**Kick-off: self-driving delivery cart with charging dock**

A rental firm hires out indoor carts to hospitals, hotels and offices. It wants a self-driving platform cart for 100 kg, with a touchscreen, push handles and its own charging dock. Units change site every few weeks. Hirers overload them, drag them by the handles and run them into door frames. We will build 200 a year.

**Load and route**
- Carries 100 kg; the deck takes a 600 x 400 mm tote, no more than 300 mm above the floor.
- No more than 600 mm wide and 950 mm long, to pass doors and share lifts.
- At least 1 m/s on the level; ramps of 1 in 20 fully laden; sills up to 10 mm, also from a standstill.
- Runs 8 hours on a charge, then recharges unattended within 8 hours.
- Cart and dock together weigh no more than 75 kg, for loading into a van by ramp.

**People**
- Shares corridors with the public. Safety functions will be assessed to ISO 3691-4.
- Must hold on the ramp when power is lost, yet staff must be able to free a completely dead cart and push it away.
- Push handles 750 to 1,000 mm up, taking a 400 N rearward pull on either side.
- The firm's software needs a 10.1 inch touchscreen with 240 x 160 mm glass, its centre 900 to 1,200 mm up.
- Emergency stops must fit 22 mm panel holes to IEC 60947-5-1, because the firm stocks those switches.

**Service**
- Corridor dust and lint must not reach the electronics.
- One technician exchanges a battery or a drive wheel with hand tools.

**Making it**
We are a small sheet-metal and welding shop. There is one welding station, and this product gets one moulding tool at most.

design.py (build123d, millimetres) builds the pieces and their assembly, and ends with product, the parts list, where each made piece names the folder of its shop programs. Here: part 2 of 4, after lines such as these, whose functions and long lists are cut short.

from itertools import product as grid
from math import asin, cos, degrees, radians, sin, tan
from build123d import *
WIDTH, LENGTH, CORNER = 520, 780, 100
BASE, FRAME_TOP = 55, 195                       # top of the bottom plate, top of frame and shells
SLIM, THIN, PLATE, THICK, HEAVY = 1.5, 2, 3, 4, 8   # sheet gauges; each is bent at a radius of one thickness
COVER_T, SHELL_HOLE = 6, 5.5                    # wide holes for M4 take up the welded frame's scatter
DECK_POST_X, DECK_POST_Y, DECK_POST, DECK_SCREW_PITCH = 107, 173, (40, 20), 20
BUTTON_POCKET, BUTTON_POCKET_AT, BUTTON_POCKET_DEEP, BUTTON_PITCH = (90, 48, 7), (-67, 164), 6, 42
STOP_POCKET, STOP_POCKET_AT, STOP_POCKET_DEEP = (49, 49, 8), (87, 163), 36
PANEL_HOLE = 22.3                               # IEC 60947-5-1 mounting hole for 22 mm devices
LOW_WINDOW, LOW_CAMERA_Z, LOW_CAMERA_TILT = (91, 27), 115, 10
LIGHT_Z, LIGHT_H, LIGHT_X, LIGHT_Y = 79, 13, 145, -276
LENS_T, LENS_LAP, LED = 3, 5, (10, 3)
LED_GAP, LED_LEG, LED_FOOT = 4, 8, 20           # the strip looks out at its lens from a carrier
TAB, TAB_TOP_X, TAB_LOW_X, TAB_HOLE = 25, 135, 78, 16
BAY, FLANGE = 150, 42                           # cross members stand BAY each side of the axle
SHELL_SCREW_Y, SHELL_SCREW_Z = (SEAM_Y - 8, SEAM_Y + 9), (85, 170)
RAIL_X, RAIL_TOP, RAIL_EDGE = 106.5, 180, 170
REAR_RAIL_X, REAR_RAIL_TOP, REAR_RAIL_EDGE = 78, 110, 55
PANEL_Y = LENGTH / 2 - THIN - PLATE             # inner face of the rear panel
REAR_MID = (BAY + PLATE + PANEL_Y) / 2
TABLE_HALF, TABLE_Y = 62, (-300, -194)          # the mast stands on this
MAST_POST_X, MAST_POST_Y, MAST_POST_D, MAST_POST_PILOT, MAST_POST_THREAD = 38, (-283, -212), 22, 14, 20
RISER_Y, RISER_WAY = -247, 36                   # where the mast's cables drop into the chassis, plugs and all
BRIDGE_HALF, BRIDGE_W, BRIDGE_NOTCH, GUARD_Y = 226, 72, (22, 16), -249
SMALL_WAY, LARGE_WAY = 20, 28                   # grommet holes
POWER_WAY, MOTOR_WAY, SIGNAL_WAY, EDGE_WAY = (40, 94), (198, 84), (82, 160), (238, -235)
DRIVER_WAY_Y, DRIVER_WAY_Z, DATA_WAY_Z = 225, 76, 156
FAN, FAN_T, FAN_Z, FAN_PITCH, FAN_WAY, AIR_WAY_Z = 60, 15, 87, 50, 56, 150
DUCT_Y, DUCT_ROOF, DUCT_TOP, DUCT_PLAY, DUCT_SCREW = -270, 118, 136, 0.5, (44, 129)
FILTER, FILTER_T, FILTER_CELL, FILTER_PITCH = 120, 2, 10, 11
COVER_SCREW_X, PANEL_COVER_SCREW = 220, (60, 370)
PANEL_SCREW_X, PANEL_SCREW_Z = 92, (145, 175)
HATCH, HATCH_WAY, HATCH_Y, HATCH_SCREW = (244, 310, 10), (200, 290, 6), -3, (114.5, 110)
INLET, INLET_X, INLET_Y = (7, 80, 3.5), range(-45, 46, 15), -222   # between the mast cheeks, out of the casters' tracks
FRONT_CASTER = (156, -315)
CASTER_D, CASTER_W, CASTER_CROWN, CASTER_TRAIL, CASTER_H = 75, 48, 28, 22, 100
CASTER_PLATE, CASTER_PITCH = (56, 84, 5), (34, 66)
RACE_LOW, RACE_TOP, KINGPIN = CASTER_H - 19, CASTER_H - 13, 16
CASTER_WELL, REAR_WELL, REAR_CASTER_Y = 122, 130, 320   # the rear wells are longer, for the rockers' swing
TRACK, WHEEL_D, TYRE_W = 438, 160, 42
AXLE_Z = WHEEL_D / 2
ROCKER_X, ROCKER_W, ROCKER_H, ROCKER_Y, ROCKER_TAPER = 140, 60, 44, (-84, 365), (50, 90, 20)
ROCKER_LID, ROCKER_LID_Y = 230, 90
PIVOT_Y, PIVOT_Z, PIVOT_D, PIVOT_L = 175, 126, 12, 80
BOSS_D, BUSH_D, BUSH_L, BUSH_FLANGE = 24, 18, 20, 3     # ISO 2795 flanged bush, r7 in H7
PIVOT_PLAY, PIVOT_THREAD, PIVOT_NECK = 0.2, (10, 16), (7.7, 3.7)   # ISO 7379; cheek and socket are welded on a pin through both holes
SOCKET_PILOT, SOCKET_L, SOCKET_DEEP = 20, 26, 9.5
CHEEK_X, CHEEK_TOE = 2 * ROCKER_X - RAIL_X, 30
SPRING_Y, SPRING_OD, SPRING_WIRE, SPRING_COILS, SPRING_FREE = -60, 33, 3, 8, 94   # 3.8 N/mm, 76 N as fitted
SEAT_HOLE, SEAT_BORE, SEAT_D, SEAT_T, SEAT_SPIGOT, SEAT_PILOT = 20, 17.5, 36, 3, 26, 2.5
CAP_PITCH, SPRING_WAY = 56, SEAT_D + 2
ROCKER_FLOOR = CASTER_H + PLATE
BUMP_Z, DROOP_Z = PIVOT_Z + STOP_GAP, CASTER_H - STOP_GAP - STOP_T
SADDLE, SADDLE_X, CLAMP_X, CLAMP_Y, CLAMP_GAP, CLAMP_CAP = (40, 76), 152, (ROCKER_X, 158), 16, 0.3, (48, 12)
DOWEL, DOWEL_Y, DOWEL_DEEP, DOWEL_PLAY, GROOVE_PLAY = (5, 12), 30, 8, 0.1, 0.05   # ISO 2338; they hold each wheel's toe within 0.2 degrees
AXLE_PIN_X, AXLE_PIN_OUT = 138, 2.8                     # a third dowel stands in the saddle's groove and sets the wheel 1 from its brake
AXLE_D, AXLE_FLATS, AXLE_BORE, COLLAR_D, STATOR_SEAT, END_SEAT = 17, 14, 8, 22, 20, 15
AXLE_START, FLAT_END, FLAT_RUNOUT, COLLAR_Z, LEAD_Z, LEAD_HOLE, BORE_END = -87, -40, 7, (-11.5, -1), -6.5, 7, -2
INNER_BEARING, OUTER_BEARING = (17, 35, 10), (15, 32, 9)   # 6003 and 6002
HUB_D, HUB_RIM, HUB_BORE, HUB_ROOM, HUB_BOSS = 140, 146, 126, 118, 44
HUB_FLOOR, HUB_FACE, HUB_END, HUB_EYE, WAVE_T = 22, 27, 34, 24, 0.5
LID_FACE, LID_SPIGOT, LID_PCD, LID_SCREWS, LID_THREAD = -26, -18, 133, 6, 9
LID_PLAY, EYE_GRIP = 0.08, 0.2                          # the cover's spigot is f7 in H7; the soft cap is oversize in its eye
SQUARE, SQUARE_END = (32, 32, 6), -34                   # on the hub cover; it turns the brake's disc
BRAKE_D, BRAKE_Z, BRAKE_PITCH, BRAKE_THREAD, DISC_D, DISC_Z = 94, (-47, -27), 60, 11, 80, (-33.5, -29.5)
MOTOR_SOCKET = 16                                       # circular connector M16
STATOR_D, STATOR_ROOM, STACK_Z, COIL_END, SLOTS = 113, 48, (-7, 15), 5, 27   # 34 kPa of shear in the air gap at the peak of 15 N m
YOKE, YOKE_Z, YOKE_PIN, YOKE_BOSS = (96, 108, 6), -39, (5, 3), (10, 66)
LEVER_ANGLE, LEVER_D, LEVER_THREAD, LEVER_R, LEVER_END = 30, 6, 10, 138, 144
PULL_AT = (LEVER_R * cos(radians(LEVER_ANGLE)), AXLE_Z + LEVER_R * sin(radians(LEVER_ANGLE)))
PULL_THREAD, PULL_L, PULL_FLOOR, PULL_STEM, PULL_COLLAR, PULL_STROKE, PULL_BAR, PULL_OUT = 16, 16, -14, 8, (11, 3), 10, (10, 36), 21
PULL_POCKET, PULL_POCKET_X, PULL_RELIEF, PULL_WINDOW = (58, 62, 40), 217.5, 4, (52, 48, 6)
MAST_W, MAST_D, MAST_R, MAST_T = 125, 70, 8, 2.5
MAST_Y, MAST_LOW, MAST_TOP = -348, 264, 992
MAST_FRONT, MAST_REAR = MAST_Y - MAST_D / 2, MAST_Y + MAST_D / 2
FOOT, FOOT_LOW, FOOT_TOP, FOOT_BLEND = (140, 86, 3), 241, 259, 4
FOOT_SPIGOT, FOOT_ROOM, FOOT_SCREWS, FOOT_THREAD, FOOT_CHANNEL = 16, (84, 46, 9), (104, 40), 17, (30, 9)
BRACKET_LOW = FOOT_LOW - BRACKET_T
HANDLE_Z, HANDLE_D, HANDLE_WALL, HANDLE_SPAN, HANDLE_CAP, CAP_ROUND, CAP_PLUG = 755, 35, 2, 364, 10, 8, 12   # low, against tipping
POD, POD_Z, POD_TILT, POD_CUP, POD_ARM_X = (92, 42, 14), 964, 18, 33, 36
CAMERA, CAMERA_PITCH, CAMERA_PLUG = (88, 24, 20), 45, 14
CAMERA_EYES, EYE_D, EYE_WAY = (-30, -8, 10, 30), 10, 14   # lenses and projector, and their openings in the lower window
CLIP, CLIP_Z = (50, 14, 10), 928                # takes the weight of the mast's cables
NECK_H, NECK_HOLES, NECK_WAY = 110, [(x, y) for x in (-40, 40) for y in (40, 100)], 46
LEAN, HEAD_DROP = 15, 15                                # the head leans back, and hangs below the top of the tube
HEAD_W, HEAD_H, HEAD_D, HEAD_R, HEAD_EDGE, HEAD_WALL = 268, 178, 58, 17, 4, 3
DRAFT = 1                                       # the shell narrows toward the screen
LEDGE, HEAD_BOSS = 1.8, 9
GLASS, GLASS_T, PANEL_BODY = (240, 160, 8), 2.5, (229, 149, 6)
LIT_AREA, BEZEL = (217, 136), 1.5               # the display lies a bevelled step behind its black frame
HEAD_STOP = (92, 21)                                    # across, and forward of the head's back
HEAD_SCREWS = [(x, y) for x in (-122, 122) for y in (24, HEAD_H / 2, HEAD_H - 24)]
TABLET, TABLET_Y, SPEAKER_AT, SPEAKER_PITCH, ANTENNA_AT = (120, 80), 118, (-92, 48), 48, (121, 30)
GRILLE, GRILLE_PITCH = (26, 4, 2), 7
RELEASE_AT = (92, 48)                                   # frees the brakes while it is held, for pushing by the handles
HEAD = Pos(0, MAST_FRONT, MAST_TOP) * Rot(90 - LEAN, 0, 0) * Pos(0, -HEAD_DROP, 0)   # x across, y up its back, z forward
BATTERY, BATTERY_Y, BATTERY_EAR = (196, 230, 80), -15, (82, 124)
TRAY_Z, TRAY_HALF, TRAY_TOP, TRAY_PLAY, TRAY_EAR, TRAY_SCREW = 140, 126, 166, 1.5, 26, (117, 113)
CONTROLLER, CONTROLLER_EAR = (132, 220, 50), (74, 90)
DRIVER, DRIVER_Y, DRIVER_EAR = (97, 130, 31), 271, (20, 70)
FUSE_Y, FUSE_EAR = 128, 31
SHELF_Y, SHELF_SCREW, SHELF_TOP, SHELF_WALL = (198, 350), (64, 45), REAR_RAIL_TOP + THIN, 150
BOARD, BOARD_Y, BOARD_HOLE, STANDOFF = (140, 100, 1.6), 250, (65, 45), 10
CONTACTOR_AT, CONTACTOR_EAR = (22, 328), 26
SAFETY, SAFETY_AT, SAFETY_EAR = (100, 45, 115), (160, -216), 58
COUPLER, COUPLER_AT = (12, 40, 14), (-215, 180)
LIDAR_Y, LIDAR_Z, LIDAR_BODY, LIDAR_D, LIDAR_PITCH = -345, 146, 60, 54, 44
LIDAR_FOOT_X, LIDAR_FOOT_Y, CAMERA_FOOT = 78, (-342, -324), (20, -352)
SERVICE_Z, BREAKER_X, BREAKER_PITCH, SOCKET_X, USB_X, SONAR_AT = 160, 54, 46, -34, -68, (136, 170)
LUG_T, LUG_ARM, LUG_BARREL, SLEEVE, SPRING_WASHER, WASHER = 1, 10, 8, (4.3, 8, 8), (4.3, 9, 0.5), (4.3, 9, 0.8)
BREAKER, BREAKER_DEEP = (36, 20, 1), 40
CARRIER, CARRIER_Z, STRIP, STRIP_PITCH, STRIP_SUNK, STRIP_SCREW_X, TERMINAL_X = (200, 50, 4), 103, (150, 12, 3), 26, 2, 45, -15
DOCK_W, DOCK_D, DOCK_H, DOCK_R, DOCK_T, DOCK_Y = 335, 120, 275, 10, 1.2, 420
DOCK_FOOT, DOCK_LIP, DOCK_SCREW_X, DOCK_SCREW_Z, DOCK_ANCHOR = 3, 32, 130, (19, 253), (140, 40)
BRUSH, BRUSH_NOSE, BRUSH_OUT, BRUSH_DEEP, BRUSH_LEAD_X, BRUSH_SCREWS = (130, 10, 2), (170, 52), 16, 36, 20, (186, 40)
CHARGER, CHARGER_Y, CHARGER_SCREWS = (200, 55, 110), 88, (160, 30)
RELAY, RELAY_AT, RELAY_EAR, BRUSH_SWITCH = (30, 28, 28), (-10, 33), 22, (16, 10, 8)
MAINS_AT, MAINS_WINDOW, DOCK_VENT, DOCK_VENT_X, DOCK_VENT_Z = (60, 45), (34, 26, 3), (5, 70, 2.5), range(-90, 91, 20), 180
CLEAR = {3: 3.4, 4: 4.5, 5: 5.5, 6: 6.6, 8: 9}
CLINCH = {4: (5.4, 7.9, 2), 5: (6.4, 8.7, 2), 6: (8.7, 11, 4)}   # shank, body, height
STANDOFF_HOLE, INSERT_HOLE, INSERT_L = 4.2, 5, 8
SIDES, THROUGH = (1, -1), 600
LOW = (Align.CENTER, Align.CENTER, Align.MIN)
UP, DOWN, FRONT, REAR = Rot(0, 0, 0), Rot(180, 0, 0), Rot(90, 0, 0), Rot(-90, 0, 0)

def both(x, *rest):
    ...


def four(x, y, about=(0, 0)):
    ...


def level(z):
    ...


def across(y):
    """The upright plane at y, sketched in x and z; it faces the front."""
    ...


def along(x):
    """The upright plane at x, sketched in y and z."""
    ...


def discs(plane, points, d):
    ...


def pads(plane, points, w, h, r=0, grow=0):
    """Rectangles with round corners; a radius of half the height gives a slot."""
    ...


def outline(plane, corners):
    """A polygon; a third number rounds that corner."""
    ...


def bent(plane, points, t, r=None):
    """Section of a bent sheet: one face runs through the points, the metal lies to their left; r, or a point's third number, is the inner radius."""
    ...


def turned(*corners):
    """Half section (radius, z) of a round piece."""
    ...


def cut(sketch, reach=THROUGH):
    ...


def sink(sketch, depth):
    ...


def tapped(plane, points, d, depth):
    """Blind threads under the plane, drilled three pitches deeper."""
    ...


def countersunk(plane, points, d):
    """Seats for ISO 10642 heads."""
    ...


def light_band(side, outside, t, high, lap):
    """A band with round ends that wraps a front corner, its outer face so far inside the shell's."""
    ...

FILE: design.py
def make_mast_foot():
    collar, flange, section = MAST_LOW - FOOT_LOW, FOOT_TOP - FOOT_LOW, (MAST_W, MAST_D, MAST_R)
    with BuildPart() as part:
        extrude(pads(Plane.XY, [(0, 0)], *FOOT), amount=flange)
        extrude(pads(Plane.XY, [(0, 0)], *section), amount=collar)
        fillet(part.faces().filter_by(Plane.XY).sort_by(Axis.Z)[1].inner_wires()[0].edges(), FOOT_BLEND)
        extrude(pads(Plane.XY, [(0, 0)], *section, -MAST_T - 0.2), amount=collar + FOOT_SPIGOT)
        cut(pads(Plane.XY, [(0, 0)], *FOOT_ROOM))
        cut(pads(Plane.XY, [(0, FOOT[1] / 2)], FOOT_CHANNEL[0], FOOT[1]), FOOT_CHANNEL[1])
        tapped(Plane(origin=(0, 0, 0), x_dir=(1, 0, 0), z_dir=(0, 0, -1)), FOOT_HOLES, 8, FOOT_THREAD)
    return part.part


def make_mast():
    with BuildPart() as part:
        extrude(pads(Plane.XY, [(0, 0)], MAST_W, MAST_D, MAST_R), amount=MAST_TOP - MAST_LOW)
        extrude(pads(Plane.XY, [(0, 0)], MAST_W, MAST_D, MAST_R, -MAST_T), amount=MAST_TOP - MAST_LOW, mode=Mode.SUBTRACT)
        cut(pads(across(-MAST_D / 2), [(0, POD_Z - MAST_LOW)], *POD), 2 * MAST_T)
        cut(discs(across(MAST_D / 2), both(POD_ARM_X, POD_Z - MAST_LOW), CLEAR[4]), 2 * MAST_T)
        cut(discs(Plane.YZ, [(0, HANDLE_Z - MAST_LOW)], HANDLE_D + 0.3))
    return part.part


def make_handle():
    with BuildPart() as part:
        Cylinder(HANDLE_D / 2, HANDLE_SPAN - 2 * HANDLE_CAP)
        Hole(HANDLE_D / 2 - HANDLE_WALL)
    return part.part


def make_handle_cap():
    r, plug = HANDLE_D / 2, HANDLE_D / 2 - HANDLE_WALL - 0.15
    with BuildPart() as part:
        revolve(turned((0, -CAP_PLUG), (plug - 1, -CAP_PLUG), (plug, 1 - CAP_PLUG), (plug, 0), (r, 0), (r, HANDLE_CAP, CAP_ROUND), (0, HANDLE_CAP)))
    return part.part


def make_neck():
    """Carries the tube's back and sides on up behind the head; its edges slope with the head."""
    half, rear = MAST_W / 2, MAST_D / 2
    edge = PLATE / cos(radians(LEAN)) - rear
    with BuildPart() as part:
        extrude(bent(Plane.XY, [(half, -rear), (half, rear), (-half, rear), (-half, -rear)], MAST_T, MAST_R - MAST_T), amount=NECK_H)
        side = [(edge, 0), (rear + 1, 0), (rear + 1, NECK_H), (edge + NECK_H * tan(radians(LEAN)), NECK_H, PLATE)]
        extrude(outline(Plane.YZ, side), amount=THROUGH, both=True, mode=Mode.INTERSECT)
    return part.part


def make_head_bracket():
    """Closes the neck's slope and top, and carries the head."""
    rear, slope, top = MAST_D / 2, tan(radians(LEAN)), NECK_H + PLATE
    toe = PLATE * sin(radians(LEAN))
    face = Plane(Pos(0, -MAST_Y, -MAST_TOP) * HEAD)
    with BuildPart() as part:
        extrude(bent(Plane.YZ, [(rear, top), (top * slope - rear, top), (toe * slope - rear, toe)], PLATE), amount=MAST_W / 2, both=True)
        fillet(part.edges().filter_by(Axis.Z).group_by(Axis.Y)[-1], MAST_R)
        cut(discs(face, NECK_HOLES, CLINCH[5][0]), 2 * PLATE)
        cut(discs(face, [(0, NECK_WAY)], LARGE_WAY + 10), 2 * PLATE)
    return part.part


def make_camera_pod():
    """Fills the window in the mast and holds the upper camera looking down at the floor ahead."""
    lens, reach = Plane(Pos(0, -MAST_FRONT, -POD_Z) * HIGH_CAMERA), MAST_D - MAST_T
    seat = (*CAMERA[:2], CAMERA[1] / 2, 0.2)
    with BuildPart() as part:
        extrude(pads(Plane.XZ, [(0, 0)], *POD, -0.2), amount=-POD_CUP)
        cut(pads(lens.offset(-CAMERA[2] - 13), [(0, 0)], 2 * POD_ARM_X - 12, 60), 10)
        extrude(discs(across(POD_CUP - 2), both(POD_ARM_X, 0), 12), amount=POD_CUP - 2 - reach)
        cut(pads(lens, [(0, 0)], *seat), CAMERA[2])
        extrude(pads(lens.offset(-1), [(0, 0)], CAMERA[0] - 1, CAMERA[1] - 1, CAMERA[1] / 2), amount=14, dir=(0, -1, -1), mode=Mode.SUBTRACT)
        cut(discs(lens.offset(-CAMERA[2]), both(CAMERA_PITCH / 2, 0), CLEAR[3]), 6)
        cut(discs(lens.offset(-CAMERA[2]), [(0, 0)], CAMERA_PLUG), 6)
        cut(discs(across(reach), both(POD_ARM_X, 0), INSERT_HOLE), INSERT_L + 2)
    return part.part


# ================================================================ head
def head_room():
    """What the head's shell encloses, up to the ledge that carries the glass."""
    with BuildPart() as room:
        extrude(pads(Plane.XY, [(0, HEAD_H / 2)], HEAD_W, HEAD_H, HEAD_R, -HEAD_WALL), amount=HEAD_D - GLASS_T - LEDGE, taper=DRAFT)
        fillet(room.edges().group_by(Axis.Z)[-1], HEAD_WALL / 3)
    return room.part


def make_head_shell():
    middle, inside = [(0, HEAD_H / 2)], HEAD_D - GLASS_T - LEDGE
    with BuildPart() as part:
        extrude(pads(Plane.XY, middle, HEAD_W, HEAD_H, HEAD_R), amount=HEAD_D, taper=DRAFT)
        fillet(part.edges().group_by(Axis.Z)[-1], HEAD_EDGE)
        add(head_room(), mode=Mode.SUBTRACT)
        for x, y in HEAD_SCREWS:                                                                     # bosses, each tied to the wall by a rib
            with Locations((x, y, PLATE)):
                Cone(HEAD_BOSS / 2, HEAD_BOSS / 2 + 0.5, inside - PLATE, align=LOW)
            wall = (HEAD_W - HEAD_WALL) / 2 * x / abs(x)
            extrude(outline(along(x), [(y - 0.6, 2 * PLATE), (y + 0.6, 2 * PLATE), (y + 1.1, inside), (y - 1.1, inside)]), amount=wall - x, dir=(1, 0, 0))
            with Locations((x, y, PLATE + INSERT_L + 1)):
                Cone(INSERT_HOLE / 2, INSERT_HOLE / 2 - 0.4, inside - PLATE - INSERT_L - 2, align=LOW, mode=Mode.SUBTRACT)
        cut(discs(level(PLATE), HEAD_SCREWS, INSERT_HOLE), INSERT_L + 1)
        sink(pads(level(HEAD_D), middle, *GLASS, 0.3), GLASS_T)
        cut(pads(Plane.XY, middle, *PANEL_BODY[:2], 2, 0.5))
        cut(discs(across(HEAD_H), [HEAD_STOP], PANEL_HOLE), 2 * HEAD_WALL)
    return part.part


def make_head_back():
    with BuildPart() as part:
        extrude(pads(Plane.XY, [(0, HEAD_H / 2)], HEAD_W, HEAD_H, HEAD_R, -HEAD_WALL - 0.4), amount=PLATE)
        cut(discs(Plane.XY, HEAD_SCREWS, CLEAR[4]))
        cut(discs(Plane.XY, NECK_HOLES, CLEAR[5]))
        cut(discs(Plane.XY, [(0, NECK_WAY)], LARGE_WAY))
        cut(discs(Plane.XY, TABLET_HOLES, STANDOFF_HOLE))
        cut(discs(Plane.XY, SPEAKER_HOLES, 3))
        cut(discs(Plane.XY, [RELEASE_AT], PANEL_HOLE))
        cut(pads(Plane.XY, [(SPEAKER_AT[0], SPEAKER_AT[1] + k * GRILLE_PITCH) for k in (-1, 0, 1)], *GRILLE))   # speaker grille
    return part.part


# ================================================================ trays, brackets and the board
def make_controller_tray():
    """Hangs clear between the side rails, by four ears that lie on their flanges."""
    wall, ear = RAIL_X - THIN - TRAY_PLAY, TRAY_SCREW[0] + 9
    with BuildPart() as part:
        extrude(bent(Plane.XZ, [(-ear, RAIL_TOP), (-wall, RAIL_TOP), (-wall, TRAY_Z), (wall, TRAY_Z), (wall, RAIL_TOP), (ear, RAIL_TOP)], THIN), amount=TRAY_HALF, both=True)
        cut(pads(Plane.YZ, [(0, FRAME_TOP)], 2 * (TRAY_HALF - TRAY_EAR), 2 * (FRAME_TOP - TRAY_TOP), 4))
        cut(discs(Plane.XY, four(*TRAY_SCREW), SHELL_HOLE))
        cut(discs(Plane.XY, four(*CONTROLLER_EAR), CLINCH[4][0]))
    return part.part


def make_air_duct():
    """Roofs the inlet slots and the fan, between the mast cheeks."""
    wall = -BAY - PLATE
    with BuildPart() as part:
        extrude(bent(Plane.YZ, [(DUCT_Y, BASE), (DUCT_Y, DUCT_ROOF), (wall, DUCT_ROOF), (wall, DUCT_TOP)], THIN), amount=TABLE_HALF - THICK - DUCT_PLAY, both=True)
        cut(discs(across(wall), both(*DUCT_SCREW), CLEAR[4]), 2 * THIN)
    return part.part


def make_board_shelf():
    """Its walls keep what the rear casters throw off the board, and lead the fan's filtered air along it."""
    x, high = REAR_RAIL_X, SHELF_WALL - REAR_RAIL_TOP
    with BuildPart() as part:
        extrude(bent(across(SHELF_Y[1]), [(-x, high), (-x, 0), (x, 0), (x, high)], THIN), amount=SHELF_Y[1] - SHELF_Y[0])
        cut(discs(Plane.XY, SHELF_SCREWS, CLEAR[4]))
        cut(discs(Plane.XY, BOARD_HOLES, STANDOFF_HOLE))
        cut(discs(Plane.XY, CONTACTOR_HOLES, CLINCH[4][0]))
    return part.part


def make_power_board():
    with BuildPart() as part:
        extrude(pads(Plane.XY, [(0, 0)], *BOARD[:2]), amount=BOARD[2])
        cut(discs(Plane.XY, four(*BOARD_HOLE), 3.2))
    return part.part


def make_lidar_bracket():
    foot, leg, toe = CASTER_H + THICK, CAMERA[0] / 2 + 4, LIDAR_FOOT_X + 8
    with BuildPart() as part:
        extrude(bent(across(LIDAR_Y), [(-toe, foot), (-leg, foot), (-leg, LIDAR_Z - THIN), (leg, LIDAR_Z - THIN), (leg, foot), (toe, foot)], THIN), amount=LIDAR_BODY / 2, both=True)
        cut(discs(Plane.XY, LIDAR_FEET, CLEAR[4]))
        cut(discs(Plane.XY, LIDAR_HOLES, CLEAR[3]))
    return part.part


def make_camera_bracket():
    back, foot = Plane(LOW_CAMERA).offset(-CAMERA[2]), BASE
    top = back.from_local_coords((0, CAMERA[1] / 2 + 2))
    heel = top.Y - (top.Z - foot) * tan(radians(LOW_CAMERA_TILT))
    with BuildPart() as part:
        extrude(bent(Plane.YZ, [(top.Y, top.Z), (heel, foot), (CAMERA_FOOT[1] + 9, foot)], THIN), amount=CAMERA_PITCH / 2 + 9, both=True)
        cut(discs(back, both(CAMERA_PITCH / 2, 0), CLEAR[3]), 2 * THIN)
        cut(discs(back, [(0, 0)], CAMERA_PLUG), 2 * THIN)
        cut(discs(level(foot), both(*CAMERA_FOOT), CLINCH[4][0]), 2 * THIN)
    return part.part


def make_strip_carrier():
    with BuildPart() as part:
        extrude(pads(Plane.XY, [(0, 0)], *CARRIER[:2], 4), amount=CARRIER[2])
        sink(pads(level(CARRIER[2]), [(0, s * STRIP_PITCH / 2) for s in SIDES], *STRIP[:2], STRIP[1] / 2, 0.2), STRIP_SUNK)
        cut(discs(Plane.XY, four(STRIP_SCREW_X, STRIP_PITCH / 2), CLEAR[4]))
        cut(discs(Plane.XY, [(TERMINAL_X, s * STRIP_PITCH / 2) for s in SIDES], SLEEVE[1] + 0.5))
        countersunk(level(CARRIER[2]), both(PANEL_SCREW_X, 0), 4)
    return part.part


def make_charging_strip():
    """Two screws hold it. The third draws a brass sleeve and the lug against its back, with no plastic between them."""
    with BuildPart() as part:
        extrude(pads(Plane.XY, [(0, 0)], *STRIP[:2], STRIP[1] / 2), amount=-STRIP[2])
        countersunk(Plane.XY, [*both(STRIP_SCREW_X, 0), (TERMINAL_X, 0)], 4)
    return part.part


# ================================================================ dock
def make_dock_hood():
    with BuildPart() as part:
        extrude(bent(Plane.YZ, [(DOCK_D, DOCK_H - DOCK_LIP), (DOCK_D, DOCK_H), (0, DOCK_H), (0, DOCK_FOOT)], DOCK_T, DOCK_R - DOCK_T), amount=DOCK_W / 2 - DOCK_T, both=True)
        cut(pads(Plane.XZ, [(0, CARRIER_Z)], *BRUSH_NOSE, 3, 0.5))
        cut(discs(Plane.XZ, [(0, SERVICE_Z)], PANEL_HOLE), DOCK_R)                                    # for the beacon
        cut(discs(Plane.XZ, BRUSH_HOLES + both(DOCK_SCREW_X, DOCK_SCREW_Z[0]), CLEAR[4]), DOCK_R)
        cut(discs(across(DOCK_D), both(DOCK_SCREW_X, DOCK_SCREW_Z[1]), CLEAR[4]), DOCK_R)
    return part.part


def make_dock_end():
    with BuildPart() as part:
        extrude(outline(Plane.YZ, [(-DOCK_D / 2, DOCK_FOOT), (DOCK_D / 2, DOCK_FOOT), (DOCK_D / 2, DOCK_H, DOCK_R), (-DOCK_D / 2, DOCK_H, DOCK_R)]), amount=-DOCK_T)
    return part.part


def make_dock_base():
    front, rear = DOCK_T, DOCK_D - DOCK_T
    with BuildPart() as part:
        extrude(bent(Plane.YZ, [(front, DOCK_LIP), (front, DOCK_FOOT), (rear, DOCK_FOOT), (rear, DOCK_H - DOCK_R - 2)], DOCK_T), amount=DOCK_W / 2 - 5, both=True)
        cut(discs(Plane.XZ, both(DOCK_SCREW_X, DOCK_SCREW_Z[0]), CLINCH[4][0]), DOCK_R)
        cut(discs(across(DOCK_D), both(DOCK_SCREW_X, DOCK_SCREW_Z[1]), CLINCH[4][0]), DOCK_R)
        cut(pads(across(DOCK_D), [(MAINS_AT[0], DOCK_FOOT + DOCK_T + MAINS_AT[1])], *MAINS_WINDOW), DOCK_R)   # mains inlet
        cut(pads(across(DOCK_D), [(x, DOCK_VENT_Z) for x in DOCK_VENT_X], *DOCK_VENT), DOCK_R)
        cut(discs(Plane.XY, CHARGER_HOLES + RELAY_HOLES, CLEAR[4]))
        cut(discs(Plane.XY, both(*DOCK_ANCHOR), CLEAR[6]))                                            # for the site's floor anchors, against the push of the brushes
    return part.part


# ================================================================ standard parts
def screw(kind, d, length):
    """ISO 4762 cap, ISO 7380 button or ISO 10642 countersunk socket screw."""
    r, tip = d / 2, 0.12 * d
    if kind == "ISO4762":
        rim, top, key = {3: 2.75, 4: 3.5, 5: 4.25, 6: 5, 8: 6.5}[d], d, {3: 2.5, 4: 3, 5: 4, 6: 5, 8: 6}[d]
        head = [(r, 0), (rim, 0), (rim, 0.9 * d), (0.9 * rim, d)]
    elif kind == "ISO7380":
        rim, top, key = {3: 2.85, 4: 3.8, 5: 4.75, 6: 5.25, 8: 7}[d], 0.55 * d, {3: 2, 4: 2.5, 5: 3, 6: 4, 8: 5}[d]
        head = [(r, 0), (rim, 0), (rim, 0.15 * top), (0.8 * rim, 0.6 * top), (0.42 * rim, top)]
    else:
        top, key = 0, {3: 2, 4: 2.5, 6: 4, 8: 5}[d]
        head = [(r, -0.62 * d), (1.12 * d, 0)]
    with BuildPart() as part:
        revolve(turned((0, -length), (r - tip, -length), (r, tip - length), *head, (0, top)))
        with BuildSketch(level(top)):
            RegularPolygon(key / 2, 6, major_radius=False)
        extrude(amount=-0.4 * d, mode=Mode.SUBTRACT)
    return part.part


def nut(d, flats, high, collar=0):
    with BuildPart() as part:
        with BuildSketch():
            RegularPolygon(flats / 2, 6, major_radius=False)
        extrude(amount=high)
        Cylinder(0.47 * flats, high + collar, align=LOW)
        Hole(d / 2)
    return part.part


def ring(bore, outside, high, low=0):
    with BuildPart() as part:
        revolve(turned((bore / 2, low), (outside / 2, low), (outside / 2, low + high), (bore / 2, low + high)))
    return part.part


def clinch_nut(d):
    shank, body, high = CLINCH[d]
    with BuildPart() as part:
        revolve(turned((d / 2, -0.9), (shank / 2, -0.9), (shank / 2, 0), (body / 2, 0), (body / 2, high), (d / 2, high)))
    return part.part


def grommet(hole, t, blind=False):
    bore, r, lip = 0 if blind else hole / 2 - 3, hole / 2, hole / 2 + 1.2
    with BuildPart() as part:
        revolve(turned((bore, -2), (r - 0.5, -2), (lip, 0), (r, 0), (r, t), (lip, t), (r - 0.5, t + 2), (bore, t + 2)))
    return part.part


def make_ring_lug():
    with BuildPart() as part:
        extrude(pads(Plane.XY, [(-LUG_ARM / 2, 0)], LUG_ARM + 8, 8, 4), amount=LUG_T)
        extrude(discs(Plane.XY, [(-LUG_ARM, 0)], 4.5), amount=LUG_BARREL)
        cut(discs(Plane.XY, [(0, 0)], 4.3))
    return part.part


def make_cable_clip():
    with BuildPart() as part:
        extrude(pads(Plane.XY, [(0, -CLIP[1] / 2)], *CLIP[:2], 3), amount=CLIP[2] / 2, both=True)
        cut(pads(Plane.XY, [(0, -CLIP[1] / 2)], *CLIP[:2], 3, -1.5))
    return part.part


def make_bush():
    r = BUSH_D / 2 + 0.02
    with BuildPart() as part:
        revolve(turned((PIVOT_D / 2, BUSH_FLANGE - BUSH_L), (r, BUSH_FLANGE - BUSH_L), (r, 0), (BOSS_D / 2, 0), (BOSS_D / 2, BUSH_FLANGE), (PIVOT_D / 2, BUSH_FLANGE)))
    return part.part


def make_pivot_screw():
    """ISO 7379 shoulder screw."""
    r, (d, long), (neck, wide) = PIVOT_D / 2 - 0.02, PIVOT_THREAD, PIVOT_NECK
    tip, end = -PIVOT_L - long, -PIVOT_L - wide
    with BuildPart() as part:
        revolve(turned((0, tip), (d / 2 - 1, tip), (d / 2, tip + 1), (d / 2, end), (neck / 2, end), (neck / 2, -PIVOT_L), (r, -PIVOT_L), (r, 0), (9, 0), (9, 9), (0, 9)))
        with BuildSketch(level(9)):
            RegularPolygon(3, 6, major_radius=False)
        extrude(amount=-5, mode=Mode.SUBTRACT)
    return part.part


def make_dowel():
    r, long = DOWEL[0] / 2, DOWEL[1]
    with BuildPart() as part:
        revolve(turned((0, 0), (r - 0.5, 0), (r, 0.5), (r, long - 0.5), (r - 0.5, long), (0, long)))
    return part.part


def make_hub_cap():
    r = (HUB_EYE + EYE_GRIP) / 2
    with BuildPart() as part:
        revolve(turned((0, -2.5), (r - 0.5, -2.5), (r, -2), (r, 0), (r + 2, 0), (r + 2, 1), (0, 1)))
    return part.part


# ================================================================ bought units
def make_caster_plate():
    pin = KINGPIN / 2
    with BuildPart() as part:
        extrude(pads(level(CASTER_H), [(0, 0)], *CASTER_PLATE[:2], 6), amount=-CASTER_PLATE[2])
        revolve(turned((0, RACE_LOW - 3), (14, RACE_LOW - 3), (14, RACE_LOW), (pin, RACE_LOW), (pin, RACE_TOP), (25, RACE_TOP), (25, CASTER_H - 1), (0, CASTER_H - 1)))   # race and kingpin
        cut(discs(Plane.XY, four(CASTER_PITCH[0] / 2, CASTER_PITCH[1] / 2), CLEAR[6]))
    return part.part


def make_caster_fork():
    half, hub, top = CASTER_W / 2 + 0.5, (-CASTER_TRAIL, CASTER_D / 2), RACE_TOP - 0.1
    with BuildPart() as part:
        extrude(outline(Plane.YZ, [(22, top), (-26, top), (hub[0] - 11, hub[1] - 9, 7), (hub[0] + 8, hub[1] - 9, 7), (22, RACE_LOW - 5)]), amount=half + 3, both=True)
        sink(pads(level(RACE_LOW + 0.1), [(0, 0)], 2 * half, 100), CASTER_H)
        extrude(discs(Plane.YZ, [hub], 10), amount=half + 5, both=True)
        sink(discs(level(top), [(0, 0)], KINGPIN + 0.1), top - RACE_LOW)
    return part.part


def make_caster_wheel():
    r, half = CASTER_D / 2, CASTER_W / 2
    shoulder = r - CASTER_CROWN * (1 - cos(asin(half / CASTER_CROWN)))
    with BuildPart() as part:
        with BuildSketch(Plane.XZ):
            with BuildLine():
                Polyline((shoulder, -half), (5.05, -half), (5.05, half), (shoulder, half))
                ThreePointArc((shoulder, half), (r, 0), (shoulder, -half))
            make_face()
        revolve()
    return part.part


def make_brake():
    """Magnet, armature and counter plate."""
    r, bore, room, chamber = BRAKE_D / 2, AXLE_D / 2 + 0.05, HUB_BOSS / 2, DISC_D / 2 + 1
    (back, front), low, high = BRAKE_Z, DISC_Z[0] - 0.1, DISC_Z[1] + 0.1
    with BuildPart() as part:
        revolve(turned((bore, back), (r, back), (r, front), (room, front), (room, high), (chamber, high), (chamber, low), (room, low), (room, SQUARE_END - 1), (bore, SQUARE_END - 1)))
        cut(discs(level(back), BRAKE_THREADS, 5), BRAKE_THREAD)
        for s in SIDES:
            cut(discs(along(s * r), [(0, YOKE_Z)], YOKE_PIN[0] + 0.1), YOKE_PIN[1] + 0.5)
    return part.part


def make_brake_yoke():
    """The brake's hand release. Tilted on its two pins, it draws the armature off the disc."""
    (inside, outside, t), (boss, reach) = YOKE, YOKE_BOSS
    with BuildPart() as part:
        with BuildSketch(level(YOKE_Z)):
            Circle(outside / 2)
            Circle(inside / 2, mode=Mode.SUBTRACT)
            with Locations((0, -outside / 2 - YOKE_PIN[0])):
                Rectangle(2 * outside, outside, mode=Mode.SUBTRACT)
        extrude(amount=t / 2, both=True)
        for s in SIDES:
            extrude(discs(along(s * (BRAKE_D / 2 - YOKE_PIN[1])), [(0, YOKE_Z)], YOKE_PIN[0]), amount=s * 2 * YOKE_PIN[1])
        extrude(discs(across(reach), [(0, YOKE_Z)], boss), amount=reach - inside / 2)
        extrude(discs(across(reach), [(0, YOKE_Z)], LEVER_D), amount=LEVER_THREAD + 2, mode=Mode.SUBTRACT)
    return part.part


def make_brake_lever():
    with BuildPart() as part:
        extrude(discs(across(LEVER_END), [(0, YOKE_Z)], LEVER_D), amount=LEVER_END - YOKE_BOSS[1] + LEVER_THREAD)
        cut(discs(Plane.XY, [(0, LEVER_R)], 2.5))                                                    # eye for the wire
    return part.part


def make_release_mount():
    """Its flange lies on the pocket's wall at z = 0; the handle's collar runs in its chamber."""
    r, bore, room, floor = PULL_THREAD / 2, PULL_STEM / 2 + 0.05, PULL_COLLAR[0] / 2 + 0.1, PULL_FLOOR
    roof = floor + PULL_COLLAR[1] + PULL_STROKE
    with BuildPart() as part:   # the twist lock inside it is left out
        revolve(turned((bore, -PULL_L), (r, -PULL_L), (r, 0), (r + 2, 0), (r + 2, 3), (bore, 3), (bore, roof), (room, roof), (room, floor), (bore, floor)))
    return part.part


def make_release_handle():
    with BuildPart() as part:
        extrude(discs(level(-PULL_L), ORIGIN, PULL_STEM), amount=PULL_L + PULL_OUT)
        extrude(discs(level(PULL_FLOOR), ORIGIN, PULL_COLLAR[0]), amount=PULL_COLLAR[1])
        extrude(discs(Plane.XZ, [(0, PULL_OUT)], PULL_BAR[0]), amount=PULL_BAR[1] / 2, both=True)
        fillet(part.edges().group_by(Axis.Y)[0] + part.edges().group_by(Axis.Y)[-1], PULL_BAR[0] / 4)
    return part.part


def make_brake_disc():
    with BuildPart() as part:
        extrude(discs(level(DISC_Z[0]), [(0, 0)], DISC_D), amount=DISC_Z[1] - DISC_Z[0])
        cut(pads(Plane.XY, [(0, 0)], *SQUARE, 0.05))
    return part.part


def make_motor_socket():
    """Its flange lies on the wall at z = 0; the threaded barrel takes the nut, and then the plug's ring."""
    r = MOTOR_SOCKET / 2
    with BuildPart() as part:
        revolve(turned((0, -15), (r, -15), (r, 0), (r + 2, 0), (r + 2, 2), (r - 0.5, 2), (r - 0.5, 15), (0, 15)))
    return part.part


def make_motor_plug():
    r = MOTOR_SOCKET / 2
    with BuildPart() as part:
        revolve(turned((0, -15), (r, -15), (r, -8), (r + 2, -8), (r + 2, -20), (r, -22), (r - 1, -40), (0, -40)))
    return part.part


def make_coupler():
    with BuildPart() as part:
        extrude(pads(Plane.XY, [(0, 0)], *COUPLER[:2], 2), amount=COUPLER[2])
        sink(pads(level(COUPLER[2]), [(0, 0)], COUPLER[0], 1), 2)                                     # where plug and socket part
    return part.part


def make_safety_controller():
    w, long, high = SAFETY
    with BuildPart() as part:
        Box(w, long, high, align=LOW)
        extrude(pads(Plane.XY, [(0, 0)], 2 * SAFETY_EAR + 14, 16, 4), amount=THIN)
        sink(pads(level(high), four(w / 2 - 12, long / 4), 12, 18), 3)                                # screws of the keyed terminal plugs
        cut(discs(Plane.XY, both(SAFETY_EAR, 0), CLEAR[4]))
    return part.part


def make_battery():
    with BuildPart() as part:
        extrude(pads(Plane.XY, [(0, 0)], *BATTERY[:2], 5), amount=BATTERY[2])
        extrude(pads(Plane.XY, both(BATTERY_EAR[0], 0), 20, 2 * BATTERY_EAR[1] + 14, 4), amount=THIN)
        cut(discs(Plane.XY, four(*BATTERY_EAR), CLEAR[4]))
    return part.part


def make_controller():
    w, long, high = CONTROLLER
    with BuildPart() as part:
        Box(w, long, high, align=LOW)
        extrude(pads(Plane.XY, [(0, 0)], 2 * CONTROLLER_EAR[0] + 14, 2 * CONTROLLER_EAR[1] + 20, 4), amount=THIN)
        sink(pads(level(high), [(x, 0) for x in range(-54, 55, 12)], 7, long), 10)                    # fins
        cut(pads(across(-long / 2), [(x, z) for x in (-50, -32, -14, 4, 22, 40) for z in (10, 24)], 14, 9), 1)   # sockets
        cut(discs(Plane.XY, four(*CONTROLLER_EAR), CLEAR[4]))
    return part.part


def make_driver():
    w, long, high = DRIVER
    with BuildPart() as part:
        Box(w, long, high, align=LOW)
        extrude(pads(Plane.XY, [(0, 0)], 2 * DRIVER_EAR[0] + 14, 2 * DRIVER_EAR[1] + 10, 4), amount=THIN)
        sink(pads(level(high), [(x, 0) for x in range(-36, 37, 9)], 5, long - 20), 4)
        cut(pads(Plane.YZ, [(DRIVER_WAY_Y - DRIVER_Y, DRIVER_WAY_Z - BASE)], 24, 10), 1)
        cut(discs(Plane.XY, four(*DRIVER_EAR), CLEAR[4]))
    return part.part


def make_fuse_holder():
    with BuildPart() as part:
        extrude(pads(Plane.XY, [(0, 0)], 50, 22, 3), amount=26)
        extrude(pads(Plane.XY, [(0, 0)], 2 * FUSE_EAR + 12, 12, 6), amount=THIN)
        cut(discs(Plane.XY, both(FUSE_EAR, 0), CLEAR[4]))
    return part.part


def make_contactor():
    with BuildPart() as part:
        extrude(pads(Plane.XY, [(0, 0)], 40, 36, 8), amount=48)
        extrude(pads(Plane.XY, [(0, 0)], 2 * CONTACTOR_EAR + 12, 14, 7), amount=THIN)
        extrude(discs(level(48), both(10, 0), 6), amount=9)
        cut(discs(Plane.XY, both(CONTACTOR_EAR, 0), CLEAR[4]))
    return part.part


def make_breaker():
    with BuildPart() as part:
        extrude(pads(Plane.XY, [(0, 0)], *BREAKER), amount=-BREAKER_DEEP)
        extrude(pads(Plane.XY, [(0, 0)], BREAKER_PITCH + 10, 24, 3), amount=THIN)
        extrude(outline(Plane.XZ, [(-13, THIN), (13, THIN), (13, 5), (0, 3.5), (-13, 3)]), amount=7, both=True)
        cut(discs(Plane.XY, both(BREAKER_PITCH / 2, 0), CLEAR[3]))
    return part.part

def make_fan():
    with BuildPart() as part:
        extrude(pads(Plane.XY, [(0, 0)], FAN, FAN, 4), amount=FAN_T)
        Hole(FAN_WAY / 2)
        Cylinder(13, FAN_T, align=LOW)
        with BuildSketch():
            with PolarLocations(20, 4, start_angle=45):
                Rectangle(20, 3)
        extrude(amount=THIN)
        with BuildSketch(level(4)):
            with PolarLocations(19, 7):
                Rectangle(15, 1.2, rotation=20)
        extrude(amount=FAN_T - 5)
        cut(discs(Plane.XY, four(FAN_PITCH / 2, FAN_PITCH / 2), CLEAR[4]))
    return part.part


def make_fan_filter():
    """Clings under the bottom plate by its magnetic frame, and is peeled off for cleaning with no tool."""
    with BuildPart() as part:
        extrude(pads(Plane.XY, [(0, 0)], FILTER, FILTER, 6), amount=FILTER_T)
        cut(pads(Plane.XY, [(i * FILTER_PITCH, k * FILTER_PITCH) for i, k in grid(range(-4, 5), repeat=2)], FILTER_CELL, FILTER_CELL))   # the frame's grid; its fine mesh is left out
    return part.part


def make_lidar():
    base, top = FRAME_TOP - 1 - LIDAR_Z, BRACKET_LOW - 3 - LIDAR_Z
    with BuildPart() as part:
        extrude(pads(Plane.XY, [(0, 0)], LIDAR_BODY, LIDAR_BODY, 5), amount=base)
        revolve(turned((0, base), (LIDAR_D / 2, base), (LIDAR_D / 2 - 3, top, 3), (0, top)))
        cut(discs(Plane.XY, four(LIDAR_PITCH / 2, LIDAR_PITCH / 2), 3), 6)
    return part.part


def make_camera():
    with BuildPart() as part:
        extrude(pads(Plane.XY, [(0, 0)], *CAMERA[:2], CAMERA[1] / 2), amount=-CAMERA[2])
        sink(discs(Plane.XY, [(x, 0) for x in CAMERA_EYES], EYE_D), 1)
        cut(discs(level(-CAMERA[2]), both(CAMERA_PITCH / 2, 0), 3), 6)
    return part.part


def make_screen():
    with BuildPart() as part:
        extrude(pads(Plane.XY, [(0, 0)], *GLASS), amount=-GLASS_T)
        extrude(pads(level(-GLASS_T), [(0, 0)], *PANEL_BODY[:2], 2), amount=-PANEL_BODY[2])
        extrude(pads(level(-BEZEL), [(0, 0)], *LIT_AREA), amount=BEZEL, taper=-45, mode=Mode.SUBTRACT)
    return part.part


def make_screen_board():
    with BuildPart() as part:
        extrude(pads(Plane.XY, [(0, TABLET_Y)], *TABLET, 3), amount=1.6)
        extrude(pads(level(1.6), [(0, TABLET_Y + 5)], 36, 36), amount=9)                              # processor under its heat sink
        extrude(pads(level(1.6), [(x, TABLET_Y - TABLET[1] / 2 + 8) for x in (-26, -6, 14)], 16, 16), amount=12)   # sockets
        cut(discs(Plane.XY, TABLET_HOLES, 3.2))
    return part.part


def make_speaker():
    with BuildPart() as part:
        extrude(pads(Plane.XY, [(0, 0)], 38, 30, 6), amount=14)
        extrude(pads(Plane.XY, [(0, 0)], SPEAKER_PITCH + 8, 9, 4.5), amount=THIN)
        sink(discs(level(2), [(0, 0)], 24), 2)
        cut(discs(Plane.XY, both(SPEAKER_PITCH / 2, 0), CLEAR[3]))
    return part.part


def make_antenna():
    with BuildPart() as part:
        Box(15, 45, 1, align=LOW)
    return part.part


def panel_device(deep, *front):
    """A 22 mm device: the threaded barrel behind the panel's face, and the half section of what stands before it."""
    with BuildPart() as part:
        revolve(turned((0, -deep), (9.5, -deep), (9.5, -14), (11, -14), (11, 0), *front))
    return part.part


def make_stop_button():
    return panel_device(38, (13, 0), (13, 8), (9, 8), (9, 17), (14.5, 17), (14.5, 31, 7), (0, 31))


def make_lit_button():
    return panel_device(32, (13, 0), (13, 1), (11.5, 2.5), (9, 2.5), (9, 1.5), (8, 1.5), (8, 3), (0, 3))


def make_panel_socket():
    return panel_device(28, (13, 0), (13, 2), (8, 2), (8, -8), (0, -8))


def make_panel_sensor():
    return panel_device(28, (13, 0), (13, 1), (12, 2), (8, 2), (8, 1.5), (0, 1.5))


def make_led_strip():
    return light_band(1, THIN + LENS_T + LED_GAP, LED[1], LED[0], 2)


def make_brush_block():
    with BuildPart() as part:
        extrude(pads(Plane.XY, [(0, 0)], *BRUSH_NOSE, 3), amount=BRUSH_OUT)
        extrude(pads(Plane.XY, [(0, 0)], *BRUSH_NOSE, 3), amount=-BRUSH_DEEP)
        extrude(pads(level(-DOCK_T), [(0, 0)], BRUSH_SCREWS[0] + 14, BRUSH_NOSE[1] + 10, 4), amount=-8)
        cut(discs(Plane.XY, four(BRUSH_SCREWS[0] / 2, BRUSH_SCREWS[1] / 2), 4))
        with Locations(*[(0, s * STRIP_PITCH / 2) for s in SIDES]):
            add(make_brush(), mode=Mode.SUBTRACT)
        sink(discs(Plane.XY, [(s * BRUSH_LEAD_X, s * STRIP_PITCH / 2) for s in SIDES], 4), BRUSH_DEEP)
    return part.part


def make_brush():
    with BuildPart() as part:
        extrude(pads(Plane.XY, [(0, 0)], *BRUSH), amount=DOCK_Y - STRIP_FACE)
        extrude(pads(Plane.XY, [(0, 0)], *BRUSH, 2), amount=-2)
    return part.part


def make_brush_switch():
    """On the back of the block; it is closed only while both brushes are pressed in."""
    with BuildPart() as part:
        extrude(pads(level(-BRUSH_DEEP), [(0, 0)], *BRUSH_SWITCH[:2], 1), amount=-BRUSH_SWITCH[2])
    return part.part


def make_dock_relay():
    with BuildPart() as part:
        extrude(pads(Plane.XY, [(0, 0)], *RELAY[:2], 2), amount=RELAY[2])
        extrude(pads(Plane.XY, [(0, 0)], 2 * RELAY_EAR + 12, 12, 6), amount=THIN)
        cut(discs(Plane.XY, both(RELAY_EAR, 0), CLEAR[4]))
    return part.part


def make_charger():
    with BuildPart() as part:
        Box(*CHARGER, align=LOW)
        cut(pads(across(CHARGER[1] / 2), [MAINS_AT], 25, 17, 2), 15)                                  # IEC 60320 inlet
        cut(discs(Plane.XY, four(CHARGER_SCREWS[0] / 2, CHARGER_SCREWS[1] / 2), 4), 9)
    return part.part


def make_foot():
    with BuildPart() as part:
        revolve(turned((0, -DOCK_FOOT), (8.4, -DOCK_FOOT), (10, 0), (0, 0)))
    return part.part


# ================================================================ hole patterns and places
DECK_SCREWS = [(x + s * DECK_SCREW_PITCH / 2, y) for x, y in four(DECK_POST_X, DECK_POST_Y) for s in SIDES]
MAST_POSTS = [(s * MAST_POST_X, y) for s in SIDES for y in MAST_POST_Y]
FOOT_HOLES = four(FOOT_SCREWS[0] / 2, FOOT_SCREWS[1] / 2)
FRONT_CASTER_SCREWS = [p for centre in both(*FRONT_CASTER) for p in four(CASTER_PITCH[1] / 2, CASTER_PITCH[0] / 2, centre)]
REAR_CASTER_SCREWS = [p for centre in both(ROCKER_X, REAR_CASTER_Y) for p in four(CASTER_PITCH[0] / 2, CASTER_PITCH[1] / 2, centre)]
CLAMP_HOLES = [(x - SADDLE_X, s * CLAMP_Y) for x in CLAMP_X for s in SIDES]
DOWEL_HOLES, BRAKE_HOLES = [(ROCKER_X - SADDLE_X, s * DOWEL_Y) for s in SIDES], [(0, s * BRAKE_PITCH / 2) for s in SIDES]
AXLE_PIN, AXLE_PIN_Z = (AXLE_PIN_X - SADDLE_X, 0), AXLE_PIN_X - TRACK / 2
BRAKE_THREADS = [(BRAKE_PITCH / 2 * cos(radians(a)), BRAKE_PITCH / 2 * sin(radians(a))) for a in range(0, 360, 60)]   # two of the six are used
LID_HOLES = [(LID_PCD / 2 * cos(a), LID_PCD / 2 * sin(a)) for a in (radians(360 * k / LID_SCREWS) for k in range(LID_SCREWS))]
LIDAR_FEET = [(s * LIDAR_FOOT_X, y) for s in SIDES for y in LIDAR_FOOT_Y]
LIDAR_HOLES = four(LIDAR_PITCH / 2, LIDAR_PITCH / 2, (0, LIDAR_Y))
PANEL_SCREWS = [(s * PANEL_SCREW_X, z) for s in SIDES for z in PANEL_SCREW_Z]
BREAKER_SCREWS = [(BREAKER_X + s * BREAKER_PITCH / 2, SERVICE_Z) for s in SIDES]
FRONT_COVER_SCREWS = both(TAB_TOP_X, THIN + TAB_HOLE - LENGTH / 2) + both(COVER_SCREW_X, -SHELL_SCREW_Y[1])
TOP_COVER_SCREWS = four(COVER_SCREW_X, SHELL_SCREW_Y[0]) + both(*PANEL_COVER_SCREW)
FLOOR_SCREWS = four(*DRIVER_EAR, (0, DRIVER_Y)) + [(SAFETY_AT[0] + s * SAFETY_EAR, SAFETY_AT[1]) for s in SIDES]
BATTERY_SCREWS, HATCH_TOP = four(*BATTERY_EAR, (0, BATTERY_Y)) + both(FUSE_EAR, FUSE_Y), BASE - PLATE
FAN_SCREWS = four(FAN_PITCH / 2, FAN_PITCH / 2, (0, FAN_Z))
CAP_SCREWS = [(x, SPRING_Y + s * CAP_PITCH / 2) for x in (ROCKER_X, -ROCKER_X) for s in SIDES]
SHELF_SCREWS, BOARD_HOLES = four(*SHELF_SCREW, (0, REAR_MID)), four(*BOARD_HOLE, (0, BOARD_Y))
CONTACTOR_HOLES = [(CONTACTOR_AT[0] + s * CONTACTOR_EAR, CONTACTOR_AT[1]) for s in SIDES]
TABLET_HOLES = four(TABLET[0] / 2 - 5, TABLET[1] / 2 - 5, (0, TABLET_Y))
SPEAKER_HOLES = [(SPEAKER_AT[0] + s * SPEAKER_PITCH / 2, SPEAKER_AT[1]) for s in SIDES]
BRUSH_HOLES = four(BRUSH_SCREWS[0] / 2, BRUSH_SCREWS[1] / 2, (0, CARRIER_Z))
CHARGER_HOLES = four(CHARGER_SCREWS[0] / 2, CHARGER_SCREWS[1] / 2, (0, CHARGER_Y))
RELAY_HOLES = [(RELAY_AT[0] + s * RELAY_EAR, RELAY_AT[1]) for s in SIDES]
CARRIER_Y = PANEL_Y + PLATE
STRIP_FACE = CARRIER_Y + CARRIER[2] - STRIP_SUNK + STRIP[2]
STRIP_SCREWS = four(STRIP_SCREW_X, STRIP_PITCH / 2, (0, CARRIER_Z))
TERMINALS, LUG_Y = [(TERMINAL_X, CARRIER_Z + s * STRIP_PITCH / 2) for s in SIDES], STRIP_FACE - STRIP[2] - SLEEVE[2]   # plus above, minus below
SKIN = THIN - LENGTH / 2                        # inner face of the front shell
LOW_CAMERA = Pos(0, SKIN + 5, LOW_CAMERA_Z) * Rot(90 - LOW_CAMERA_TILT, 0, 0)
HIGH_CAMERA = Pos(0, MAST_FRONT + 5, POD_Z + 1) * Rot(90 + POD_TILT, 0, 0)
CROWN = HEAD * Pos(0, HEAD_H, 0) * Rot(DRAFT, 0, 0)   # the top face of the head
DOCK = Pos(0, DOCK_Y, 0)
HALF_TURN = [Rot(0, 0, 0), Rot(0, 0, 180)]
HUBS = [Pos(s * TRACK / 2, 0, AXLE_Z) * Rot(0, s * 90, 0) for s in SIDES]
BRAKES = [hub * Rot(0, 0, s * LEVER_ANGLE) for hub, s in zip(HUBS, SIDES)]
SWIVELS = both(*FRONT_CASTER) + both(ROCKER_X, REAR_CASTER_Y)
BUTTONS = [(BUTTON_POCKET_AT[0] + s * BUTTON_PITCH / 2, BUTTON_POCKET_DEEP - LENGTH / 2, BUTTON_POCKET_AT[1]) for s in (-1, 1)]
FRONT_STOP = (STOP_POCKET_AT[0], STOP_POCKET_DEEP - LENGTH / 2, STOP_POCKET_AT[1])


def on_level(points, z, turn=UP, frame=UP):
    return [frame * Pos(x, y, z) * turn for x, y in points]


def on_wall(points, y, turn, frame=UP):
    return [frame * Pos(x, y, z) * turn for x, z in points]


def on_sides(x, points, out=1):
    """Left side first; local z points outward (or inward)."""
    return [Pos(s * x, y, z) * Rot(0, s * out * 90, 0) for s in SIDES for y, z in points]


def in_hubs(z=0, turn=UP, points=((0, 0),)):
    return [place for hub in HUBS for place in on_level(points, z, turn, hub)]


ORIGIN, RODS = [(0, 0)], both(ROCKER_X, SPRING_Y)
CORNERS = [Location(), Pos(0, 0, 2 * LIGHT_Z) * Rot(0, 180, 0)]
TABS = on_level(both(TAB_LOW_X, SKIN), BASE) + on_level(both(TAB_TOP_X, SKIN), FRAME_TOP, Rot(0, 180, 0))
DEVICES = [*[Pos(*p) * FRONT for p in (*BUTTONS, FRONT_STOP)], *on_wall([(x, SERVICE_Z) for x in (SOCKET_X, USB_X, 0)], CARRIER_Y, REAR),
           CROWN * Pos(HEAD_STOP[0], 0, HEAD_STOP[1]) * REAR, HEAD * Pos(*RELEASE_AT, 0) * DOWN]      # each in a wall of 3
SONARS, BEACON = on_wall(both(*SONAR_AT), LENGTH / 2, REAR), DOCK * Pos(0, 0, SERVICE_Z) * FRONT
MOTOR_SOCKETS = on_wall(both(*MOTOR_WAY), BAY + PLATE, REAR)
PULLS = on_sides(PULL_POCKET_X, [PULL_AT])
CLAMPS = [turn * Pos(SADDLE_X, 0, AXLE_Z) for turn in HALF_TURN]
BRUSH_BLOCK = DOCK * Pos(0, 0, CARRIER_Z) * FRONT
FLANK = WIDTH / 2 - THIN - PLATE                # inner face of the cross members' side flanges
FRAME_NUTS = {
    "Bottom plate-1": on_level(FLOOR_SCREWS, BASE - PLATE, DOWN),
    "Cross member-1": on_sides(FLANK, list(grid(SHELL_SCREW_Y, SHELL_SCREW_Z)), -1) + on_level(both(COVER_SCREW_X, SHELL_SCREW_Y[0]), FRAME_TOP - PLATE, DOWN),
    "Front member-1": on_sides(FLANK, [(-y, z) for y, z in grid(SHELL_SCREW_Y, SHELL_SCREW_Z)], -1)
                      + on_level([p for y in SHELL_SCREW_Y for p in both(COVER_SCREW_X, -y)], FRAME_TOP - PLATE, DOWN) + on_wall(FAN_SCREWS + both(*DUCT_SCREW), -BAY, REAR),
    **{f"Side rail-{k + 1}": on_level(CAP_SCREWS[2 * k:2 * k + 2] + four(*TRAY_SCREW)[2 * k:2 * k + 2], RAIL_TOP - THIN, DOWN) for k in (0, 1)},
    **{f"Rear rail-{k + 1}": on_level(SHELF_SCREWS[2 * k:2 * k + 2], REAR_RAIL_TOP - THIN, DOWN) for k in (0, 1)},
    "Rear panel-1": on_wall(both(PANEL_SCREW_X, CARRIER_Z) + PANEL_SCREWS, PANEL_Y, FRONT) + on_level(both(*PANEL_COVER_SCREW), FRAME_TOP - PLATE, DOWN),
}

AT = {
    "Bottom plate": [Location()],
    "Cross member": [Pos(0, BAY, 0)],
    "Front member": [Pos(0, -BAY, 0) * Rot(0, 0, 180)],
    "Side rail": HALF_TURN,
    "Pivot cheek": [Pos(CHEEK_X, 0, 0), Pos(-CHEEK_X - PLATE, 0, 0)],
    "Inner cheek": [Pos(RAIL_X - PLATE, 0, 0), Pos(-RAIL_X, 0, 0)],
    "Pivot socket": on_sides(RAIL_X, [(PIVOT_Y, PIVOT_Z)]),
    "Mast cheek": [Pos(TABLE_HALF - THICK, 0, 0), Pos(-TABLE_HALF, 0, 0)],
    "Mast table": [Pos(0, 0, FRAME_TOP)],
    "Mast post": on_level(MAST_POSTS, FRAME_TOP),
    "Caster bridge": [Location()],
    "Caster guard": on_level(both((BRIDGE_HALF + TABLE_HALF) / 2, 0), 0),
    "Release pocket": PULLS,
    "Rear rail": [Pos(0, REAR_MID, 0) * turn for turn in HALF_TURN],
    "Rear panel": [Location()],
    "Frame nut": [place for places in FRAME_NUTS.values() for place in places],
    "Caster nut": on_level(FRONT_CASTER_SCREWS, CASTER_H + THICK) + on_level(REAR_CASTER_SCREWS, ROCKER_FLOOR),
    "Deck nut": on_level(DECK_SCREWS, FRAME_TOP - PLATE, DOWN),
    "Floor nut": on_level(four(*HATCH_SCREW), BASE),
    "Small grommet": on_wall(both(*POWER_WAY), BAY, REAR) + on_level([EDGE_WAY], BASE - PLATE),
    "Large grommet": on_wall(both(*SIGNAL_WAY), BAY, REAR) + on_wall([*both(*SIGNAL_WAY), (0, DATA_WAY_Z)], -BAY, FRONT) + on_level([(0, NECK_WAY)], 0, UP, HEAD),
    "Riser grommet": on_level([(0, RISER_Y)], FRAME_TOP - HEAVY),
    "Rail grommet": on_sides(REAR_RAIL_X - THIN, [(DRIVER_WAY_Y, DRIVER_WAY_Z)]),
    "Rail plug": on_level(both(ROCKER_X, -SPRING_Y), RAIL_TOP - THIN),
    "Motor socket": MOTOR_SOCKETS, "Motor plug": MOTOR_SOCKETS,
    "Socket nut": [socket * Pos(0, 0, -PLATE) * DOWN for socket in MOTOR_SOCKETS],
    "Rocker": on_level(both(ROCKER_X, 0), 0),
    "Rocker lid": on_level(both(ROCKER_X, ROCKER_LID_Y), CASTER_H + ROCKER_H),
    "Clamp nut": [place for clamp in CLAMPS for place in on_level(CLAMP_HOLES, ROCKER_FLOOR - AXLE_Z, UP, clamp)],
    "Pivot boss": on_sides(ROCKER_X, [(PIVOT_Y, PIVOT_Z)]),
    "Bush": [Pos(s * ROCKER_X + k * ROCKER_W / 2, PIVOT_Y, PIVOT_Z) * Rot(0, k * 90, 0) for s in SIDES for k in SIDES],
    "Pivot screw": on_sides(RAIL_X - SOCKET_DEEP + PIVOT_L, [(PIVOT_Y, PIVOT_Z)]),
    "Spring seat": on_level(RODS, ROCKER_FLOOR),
    "Spring": on_level(RODS, ROCKER_FLOOR + SEAT_T),
    "Spring cap": on_level(RODS, RAIL_TOP),
    "Guide rod": on_level(RODS, RAIL_TOP),
    "Rod screw": on_level(RODS, RAIL_TOP + THICK),
    "Spring cap screw": on_level(CAP_SCREWS, RAIL_TOP + THICK),
    "Rubber stop": on_level(RODS, BUMP_Z) + on_level(RODS, DROOP_Z),
    "Rod washer": on_level(RODS, DROOP_Z, DOWN),
    "Rod nut": on_level(RODS, DROOP_Z - 2, DOWN),
    "Axle saddle": CLAMPS,
    "Axle cap": CLAMPS,
    "Dowel": [place for clamp in CLAMPS for place in on_level(DOWEL_HOLES, CASTER_H - AXLE_Z - DOWEL_DEEP, UP, clamp)],
    "Clamp screw": [place for clamp in CLAMPS for place in on_level(CLAMP_HOLES, -AXLE_FLATS / 2 - CLAMP_CAP[1], DOWN, clamp)],
    "Axle pin": [place for clamp in CLAMPS for place in on_level([AXLE_PIN], AXLE_FLATS / 2 - AXLE_PIN_OUT, UP, clamp)],
    "Brake": BRAKES, "Brake disc": HUBS, "Brake yoke": BRAKES, "Brake lever": BRAKES,
    "Release mount": PULLS, "Release handle": PULLS,
    "Release nut": [pull * Pos(0, 0, -SLIM) * DOWN for pull in PULLS],
    "Brake screw": in_hubs(BRAKE_Z[0] - SADDLE[0], DOWN, BRAKE_HOLES),
    "Axle": HUBS, "Key": HUBS, "Stator": HUBS, "Rotor": HUBS, "Hub shell": HUBS, "Hub cover": HUBS, "Tyre": HUBS,
    "Lead grommet": [hub * Pos(0, COLLAR_D / 2 + 1, LEAD_Z) * FRONT for hub in HUBS],
    "Axle grommet": in_hubs(AXLE_START),
    "Encoder board": in_hubs(STACK_Z[0] - COIL_END, DOWN),
    "Encoder ring": in_hubs(LID_SPIGOT),
    "Inner bearing cone": in_hubs(COLLAR_Z[0] - INNER_BEARING[2]),
    "Inner bearing cup": in_hubs(COLLAR_Z[0] - INNER_BEARING[2]),
    "Outer bearing cone": in_hubs(HUB_FLOOR),
    "Outer bearing cup": in_hubs(HUB_FLOOR),
    "Wave washer": in_hubs(HUB_FLOOR - WAVE_T),
    "Axle seal": in_hubs(SQUARE_END),
    "Hub cap": in_hubs(HUB_END),
    "Hub screw": in_hubs(LID_FACE, DOWN, LID_HOLES),
    "Caster plate": on_level(SWIVELS[:2], 0, Rot(0, 0, 90)) + on_level(SWIVELS[2:], 0),
    "Caster fork": on_level(SWIVELS, 0),
    "Caster wheel": on_level([(x, y - CASTER_TRAIL) for x, y in SWIVELS], CASTER_D / 2, Rot(0, 90, 0)),
    "Caster screw": on_level(FRONT_CASTER_SCREWS + REAR_CASTER_SCREWS, CASTER_H - CASTER_PLATE[2], DOWN),
    "Battery hatch": [Pos(0, 0, HATCH_TOP)],
    "Hatch nut": on_level(BATTERY_SCREWS, HATCH_TOP - PLATE, DOWN),
    "Hatch screw": on_level(four(*HATCH_SCREW), HATCH_TOP - PLATE, DOWN),
    "Battery": [Pos(0, BATTERY_Y, HATCH_TOP)],
    "Fuse holder": [Pos(0, FUSE_Y, HATCH_TOP)],
    "Battery screw": on_level(BATTERY_SCREWS, HATCH_TOP + THIN),
    "Motor driver": [Pos(0, DRIVER_Y, BASE)],
    "Safety controller": on_level([SAFETY_AT], BASE),
    "Mast coupler": on_sides(TABLE_HALF, [COUPLER_AT])[1:],
    "Floor screw": on_level(FLOOR_SCREWS, BASE + THIN),
    "Fan": on_wall([(0, FAN_Z)], -BAY - PLATE, FRONT),
    "Fan filter": on_level([(0, INLET_Y)], BASE - PLATE, DOWN),
    "Fan screw": on_wall(FAN_SCREWS, -BAY - PLATE - FAN_T, FRONT),
    "Air duct": [Location()],
